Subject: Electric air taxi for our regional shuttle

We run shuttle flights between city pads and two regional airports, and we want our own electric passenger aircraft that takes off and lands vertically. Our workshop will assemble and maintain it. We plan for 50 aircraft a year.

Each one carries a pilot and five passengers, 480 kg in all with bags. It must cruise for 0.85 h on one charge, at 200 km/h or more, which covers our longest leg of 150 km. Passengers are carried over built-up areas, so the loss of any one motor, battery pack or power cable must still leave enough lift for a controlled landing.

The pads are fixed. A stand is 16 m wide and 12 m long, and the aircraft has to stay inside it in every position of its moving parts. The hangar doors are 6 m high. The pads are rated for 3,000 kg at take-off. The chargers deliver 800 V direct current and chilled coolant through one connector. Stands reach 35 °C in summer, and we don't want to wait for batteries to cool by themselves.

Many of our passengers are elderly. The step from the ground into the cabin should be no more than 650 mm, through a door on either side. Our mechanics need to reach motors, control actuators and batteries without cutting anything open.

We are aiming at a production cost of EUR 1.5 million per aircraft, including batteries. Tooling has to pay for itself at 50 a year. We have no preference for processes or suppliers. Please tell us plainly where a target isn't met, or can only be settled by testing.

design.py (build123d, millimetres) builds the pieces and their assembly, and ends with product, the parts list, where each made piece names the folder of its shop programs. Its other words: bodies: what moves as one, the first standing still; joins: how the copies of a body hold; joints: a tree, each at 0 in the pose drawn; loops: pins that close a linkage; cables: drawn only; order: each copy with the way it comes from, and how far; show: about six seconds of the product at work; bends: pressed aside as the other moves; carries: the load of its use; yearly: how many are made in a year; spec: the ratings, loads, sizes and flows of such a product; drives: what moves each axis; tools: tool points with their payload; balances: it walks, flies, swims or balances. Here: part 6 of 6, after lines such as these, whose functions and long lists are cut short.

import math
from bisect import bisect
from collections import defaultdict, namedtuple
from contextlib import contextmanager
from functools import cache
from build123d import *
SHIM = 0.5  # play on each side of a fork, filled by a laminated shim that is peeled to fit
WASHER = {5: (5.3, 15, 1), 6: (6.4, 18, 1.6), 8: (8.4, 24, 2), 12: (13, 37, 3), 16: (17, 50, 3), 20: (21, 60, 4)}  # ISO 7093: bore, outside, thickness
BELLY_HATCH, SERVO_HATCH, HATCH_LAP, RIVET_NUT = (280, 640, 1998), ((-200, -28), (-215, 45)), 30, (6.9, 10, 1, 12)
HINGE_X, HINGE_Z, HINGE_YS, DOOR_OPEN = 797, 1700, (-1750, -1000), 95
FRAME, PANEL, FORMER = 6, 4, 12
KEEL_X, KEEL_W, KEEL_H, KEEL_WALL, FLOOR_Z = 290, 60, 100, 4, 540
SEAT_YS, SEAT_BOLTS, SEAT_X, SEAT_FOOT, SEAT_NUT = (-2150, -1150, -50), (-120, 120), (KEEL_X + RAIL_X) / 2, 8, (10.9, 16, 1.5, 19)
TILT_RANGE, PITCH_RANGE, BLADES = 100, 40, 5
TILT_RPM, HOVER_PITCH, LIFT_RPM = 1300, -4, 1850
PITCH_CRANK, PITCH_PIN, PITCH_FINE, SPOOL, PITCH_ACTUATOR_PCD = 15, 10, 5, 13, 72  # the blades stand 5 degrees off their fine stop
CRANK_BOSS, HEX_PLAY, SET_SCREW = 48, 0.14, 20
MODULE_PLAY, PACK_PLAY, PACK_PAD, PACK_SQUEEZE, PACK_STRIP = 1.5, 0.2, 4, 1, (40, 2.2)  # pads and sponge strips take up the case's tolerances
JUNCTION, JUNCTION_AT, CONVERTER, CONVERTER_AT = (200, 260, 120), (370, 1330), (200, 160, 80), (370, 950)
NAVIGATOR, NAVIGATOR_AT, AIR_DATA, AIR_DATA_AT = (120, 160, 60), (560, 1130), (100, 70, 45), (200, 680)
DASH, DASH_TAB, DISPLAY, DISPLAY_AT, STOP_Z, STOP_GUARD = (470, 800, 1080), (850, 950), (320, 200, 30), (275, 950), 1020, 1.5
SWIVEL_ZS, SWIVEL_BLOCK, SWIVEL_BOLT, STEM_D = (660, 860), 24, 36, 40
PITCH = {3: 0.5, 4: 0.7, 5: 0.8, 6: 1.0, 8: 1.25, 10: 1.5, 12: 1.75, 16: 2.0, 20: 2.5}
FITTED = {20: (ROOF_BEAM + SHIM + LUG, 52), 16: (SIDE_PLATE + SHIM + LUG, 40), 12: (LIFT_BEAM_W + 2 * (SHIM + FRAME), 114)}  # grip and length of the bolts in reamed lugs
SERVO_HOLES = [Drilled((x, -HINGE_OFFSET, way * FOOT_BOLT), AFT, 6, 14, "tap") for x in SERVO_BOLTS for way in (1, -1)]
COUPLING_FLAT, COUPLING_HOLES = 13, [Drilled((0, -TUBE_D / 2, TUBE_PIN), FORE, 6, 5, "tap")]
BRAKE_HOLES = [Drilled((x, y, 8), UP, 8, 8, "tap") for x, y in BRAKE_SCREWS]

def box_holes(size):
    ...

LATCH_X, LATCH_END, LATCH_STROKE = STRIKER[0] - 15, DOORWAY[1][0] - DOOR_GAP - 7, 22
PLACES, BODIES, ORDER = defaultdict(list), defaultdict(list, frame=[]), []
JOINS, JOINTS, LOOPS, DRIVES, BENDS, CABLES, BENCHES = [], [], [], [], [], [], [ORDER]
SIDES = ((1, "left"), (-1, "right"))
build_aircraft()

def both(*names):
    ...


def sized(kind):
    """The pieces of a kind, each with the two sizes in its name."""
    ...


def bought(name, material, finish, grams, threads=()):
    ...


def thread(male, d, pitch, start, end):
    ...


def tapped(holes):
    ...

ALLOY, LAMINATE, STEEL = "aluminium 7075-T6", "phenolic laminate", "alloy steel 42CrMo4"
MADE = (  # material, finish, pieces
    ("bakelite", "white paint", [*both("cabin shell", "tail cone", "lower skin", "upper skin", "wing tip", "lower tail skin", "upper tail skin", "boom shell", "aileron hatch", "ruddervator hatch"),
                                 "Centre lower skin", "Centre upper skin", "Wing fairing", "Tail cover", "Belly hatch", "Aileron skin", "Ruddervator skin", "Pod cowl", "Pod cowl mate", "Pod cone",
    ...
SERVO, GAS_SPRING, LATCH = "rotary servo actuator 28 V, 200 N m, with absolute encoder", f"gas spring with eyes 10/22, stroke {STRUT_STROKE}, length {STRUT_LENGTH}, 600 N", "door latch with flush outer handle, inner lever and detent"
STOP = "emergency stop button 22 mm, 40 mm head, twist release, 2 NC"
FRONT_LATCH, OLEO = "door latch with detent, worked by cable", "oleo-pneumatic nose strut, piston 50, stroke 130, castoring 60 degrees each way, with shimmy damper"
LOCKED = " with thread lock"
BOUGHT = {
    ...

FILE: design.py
    "Nose strut": bought(OLEO, ALLOY, "white paint", 2600, [thread(True, 50, 1.5, (0, 0, SWIVEL_ZS[1] + SWIVEL_BLOCK + 13), (0, 0, SWIVEL_ZS[1] + SWIVEL_BLOCK))]),
    "Nose strut piston": bought(OLEO, STEEL, "chrome", 2100),
    "Servo": bought(SERVO, "aluminium 6061-T6", "black anodised aluminium", 1500, tapped(SERVO_HOLES)), "Servo output": bought(SERVO, "steel C45", "steel", 180, tapped(COUPLING_HOLES)),
    "Battery module": bought("lithium-ion battery module 200 V 47 Ah with cell protection, thermistors, cold plate and blind-mate connectors", "aluminium 6061-T6", "blue plastic", 38000),
    "Pack contactor unit": bought("pack controller with fuse, precharge and twin contactors 800 V 500 A, and coolant couplings", "PA6-GF30", "orange plastic", 4000),
    "Pack strip": bought(f"self-adhesive silicone sponge strip {PACK_STRIP[0]} x {PACK_STRIP[1]}", "foam", "red rubber", 28),
    "Pack vent": bought("battery vent with burst disc 0.3 bar, 44 mm, and hose spigot", "stainless steel 304", "stainless steel", 180),
    "Junction box": bought("high-voltage junction box 800 V, two isolated buses of 500 A, with fuses, charge contactors and insulation monitors", "aluminium 6061-T6", "grey paint", 6000, tapped(box_holes(JUNCTION))),
    "Converter": bought("DC-DC converter 800 V to 28 V 3 kW with backup cells", "aluminium 6061-T6", "aluminium", 4500, tapped(box_holes(CONVERTER))),
    "Charge port": bought("two-channel DC charge inlet 1000 V 2 x 250 A with coolant couplings and flush lid", "PA6-GF30", "grey plastic", 900),
    "Navigation unit": bought("inertial and satellite navigation unit with compass and radio 28 V 25 W, with CAN", "aluminium 6061-T6", "black paint", 1100, tapped(box_holes(NAVIGATOR))),
    "Aerial": bought("low-profile satellite and radio aerial, active", "PC", "white plastic", 40),
    "Air data unit": bought("air data unit with pitot and static ports 28 V 3 W, with CAN", "aluminium 6061-T6", "black paint", 300, tapped(box_holes(AIR_DATA))),
    "Cable gland": {"bought": "GLAND M12"},
    "Display": bought("flight display 13 inch 28 V 40 W", "aluminium 6061-T6", "black plastic", 1800, tapped(box_holes(DISPLAY))),
    "Control stick": bought("fly-by-wire control stick with position sensors 28 V", "aluminium 6061-T6", "black plastic", 2000),
    "Emergency stop body": bought(STOP, "PA6", "black plastic", 14, [thread(True, 22, 1.5, (0, 0, -13), (0, 0, -0.5))]), "Emergency stop head": bought(STOP, "PA6", "red plastic", 14),
    "Emergency stop nut": bought(STOP, "PA6", "grey plastic", 4, [thread(False, 22, 1.5, (0, 0, -2), (0, 0, -8))]), "Emergency stop contacts": bought(STOP, "PA6", "grey plastic", 28),
    "Emergency stop guard": bought("guard collar for a 22 mm stop button", "PA6", "yellow plastic", 25),
    "Pitot tube": bought("heated pitot-static tube 28 V 80 W with cover", "aluminium 6061-T6", "red paint", 320, [thread(True, 12, 1.75, (0, 0, -10), (0, 0, 0))]),
    "Left position lamp": bought("LED position lamp 28 V 3 W, red", "PC", "red plastic", 15), "Right position lamp": bought("LED position lamp 28 V 3 W, green", "PC", "green plastic", 15),
    **{name: bought(f"aircraft glazing, stretched acrylic 5 mm, {name.lower()}", "acrylic", "clear", grams)
       for pane, grams in (("windscreen", 7700), ("chin window", 1270), ("rear window", 4900), ("door window", 5400)) for name in both(pane)},
    "Seat": bought("crashworthy aircraft seat with harness", "aluminium 6061-T6", "light grey leather", 11500),
    "Gas spring tube": bought(GAS_SPRING, "mild steel S235", "black paint", 270), "Gas spring rod": bought(GAS_SPRING, "steel C45", "chrome", 236),
    **{name: bought(LATCH, "aluminium 6061-T6", "black paint", 600) for name in both("latch")}, "Latch bolt": bought(LATCH, "stainless steel 304", "stainless steel", 17),
    **{name: bought(FRONT_LATCH, "aluminium 6061-T6", "black paint", 400) for name in both("front latch")}, "Front latch bolt": bought(FRONT_LATCH, "stainless steel 304", "stainless steel", 17),
    "Main wheel": bought("aircraft wheel 5.00-5 with bearings and brake disc", "aluminium A356", "light grey paint", 2600),
    "Nose wheel": bought("aircraft wheel 5.00-5 with bearings", "aluminium A356", "light grey paint", 1600),
    "Tyre": bought("aircraft tyre 5.00-5, 14 ply, with tube", "rubber", "black rubber", 3400), "Nose tyre": bought("aircraft tyre 11 x 4.00-5, 8 ply, with tube", "rubber", "black rubber", 1900),
    "Brake": bought("electric disc brake caliper 28 V with torque plate", "aluminium 6061-T6", "black paint", 900, tapped(BRAKE_HOLES)),
    **{f"Washer M{d}": bought(f"large washer ISO 7093, {bore} x {outside} x {thick}", "mild steel S235", "zinc steel", round(0.006 * (outside ** 2 - bore ** 2) * thick, 1))
       for d, (bore, outside, thick) in WASHER.items()},
    **{f"Shim {d}": bought(f"laminated peel shim {bore} x {outside}, 1 thick as sold", "stainless steel 304", "stainless steel", round(0.006 * (outside ** 2 - bore ** 2) * SHIM, 1))
       for d, (bore, outside, _) in WASHER.items() if f"Shim {d}" in PLACES},
    **{f"Fitted bolt M{d}": bought(f"close-tolerance hexagon bolt M{d} x {length}, plain shank {grip + 1:g}, 12.9", STEEL, "zinc steel", round(0.0062 * d * d * (length + 1.6 * d)),
                                   [thread(True, d, PITCH[d], (0, 0, -length), (0, 0, -grip - 1))]) for d, (grip, length) in FITTED.items()},
    "Seat nut": bought("blind rivet nut M8, flat head, sheet 3-5.5, steel", "mild steel S235", "zinc steel", 7.3, [thread(False, 8, PITCH[8], (0, 0, -11), (0, 0, -SEAT_NUT[3]))]),
    "Rivet nut": bought("blind rivet nut M5, flat head, sheet 0.5-3, steel", "mild steel S235", "zinc steel", 2, [thread(False, 5, PITCH[5], (0, 0, -6.5), (0, 0, -RIVET_NUT[3]))]),
    **{name: {**bought(f"rubber grommet for a {d} mm hole, {wall} mm panel, EPDM", "rubber", "black rubber", round(0.009 * d * (wall + 7), 1)), "flexible": True} for name, d, wall in sized("Grommet")},
    **{name: bought("door seal, EPDM sponge, vulcanised to a ring", "foam", "black rubber", 430) for name in both("door seal")},
    **{name: {"bought": f"hardened dowel pin {d} m6 x {length}, steel, ISO 8734", "material": "bearing steel 100Cr6", "finish": "ground steel"} for name, d, length in sized("Dowel")},
    "Button screw": {"bought": f"ISO7380 M5x12{LOCKED}"}, "Hatch screw": {"bought": f"ISO7380 M5x16{LOCKED}"}, "Set screw": {"bought": f"ISO4026 M8x{SET_SCREW}{LOCKED}"},
    **{name: {"bought": f"{standard} {name.split()[1]}{lock}"} for kind, standard, lock in (("Screw", "ISO4762", LOCKED), ("Bolt", "ISO4017", LOCKED), ("Nut", "ISO7040", ""))
       for name in PLACES if name.split()[0] == kind}}

TILTS = [f"{side} {station}" for _, side in SIDES for station in ("wing", "tail")]
ROTORS = [d["joint"] for d in DRIVES if d["joint"].endswith("rotor")]


def each(kind, value):
    return {j["name"]: value for j in JOINTS if j["name"].endswith(kind)}


product = {
    "name": "EVTOL tilt-rotor aircraft",
    "yearly": 50,
    "pieces": {**{name: {"folder": name.lower().replace(" ", "_").replace("-", "_"), "material": material, "finish": finish} for material, finish, names in MADE for name in names}, **BOUGHT},
    "bodies": BODIES,
    "joins": JOINS,
    "joints": JOINTS,
    "loops": LOOPS,
    "bends": BENDS,
    "drives": DRIVES,
    "cables": CABLES,
    "order": ORDER,
    "balances": True,
    "tools": [{"on": "Cabin floor-1", "at": (0, SEAT_YS[1], FLOOR_Z + PANEL), "payload_kg": 480}],
    "carries": [{"on": [f"Seat-{k + 1}"], "newtons": 800} for k in range(2 * len(SEAT_YS))],
    # Estimates: the empty mass is the take-off mass of 2,500 kg less six people, and power and time are those of the cruise
    "spec": {"size": (14520, None, None), "grams": 2020000, "volts": 800, "watts": 160000, "run_hours": 0.85},
    "show": [
        {"move": {**each("door", DOOR_OPEN), **each("tilt", 90), **each("pitch", HOVER_PITCH)}, "seconds": 2},
        {"move": {**dict.fromkeys(ROTORS, 1080), **each("latch", LATCH_STROKE)}, "seconds": 2, "steady": True},
        {"move": {**each("tilt", 0), **each("pitch", PITCH_RANGE - PITCH_FINE), **{f"{name} rotor": 2160 for name in TILTS}, **each("ruddervator", 20), "left aileron": 15, "right aileron": -15}, "seconds": 2.5}],
}
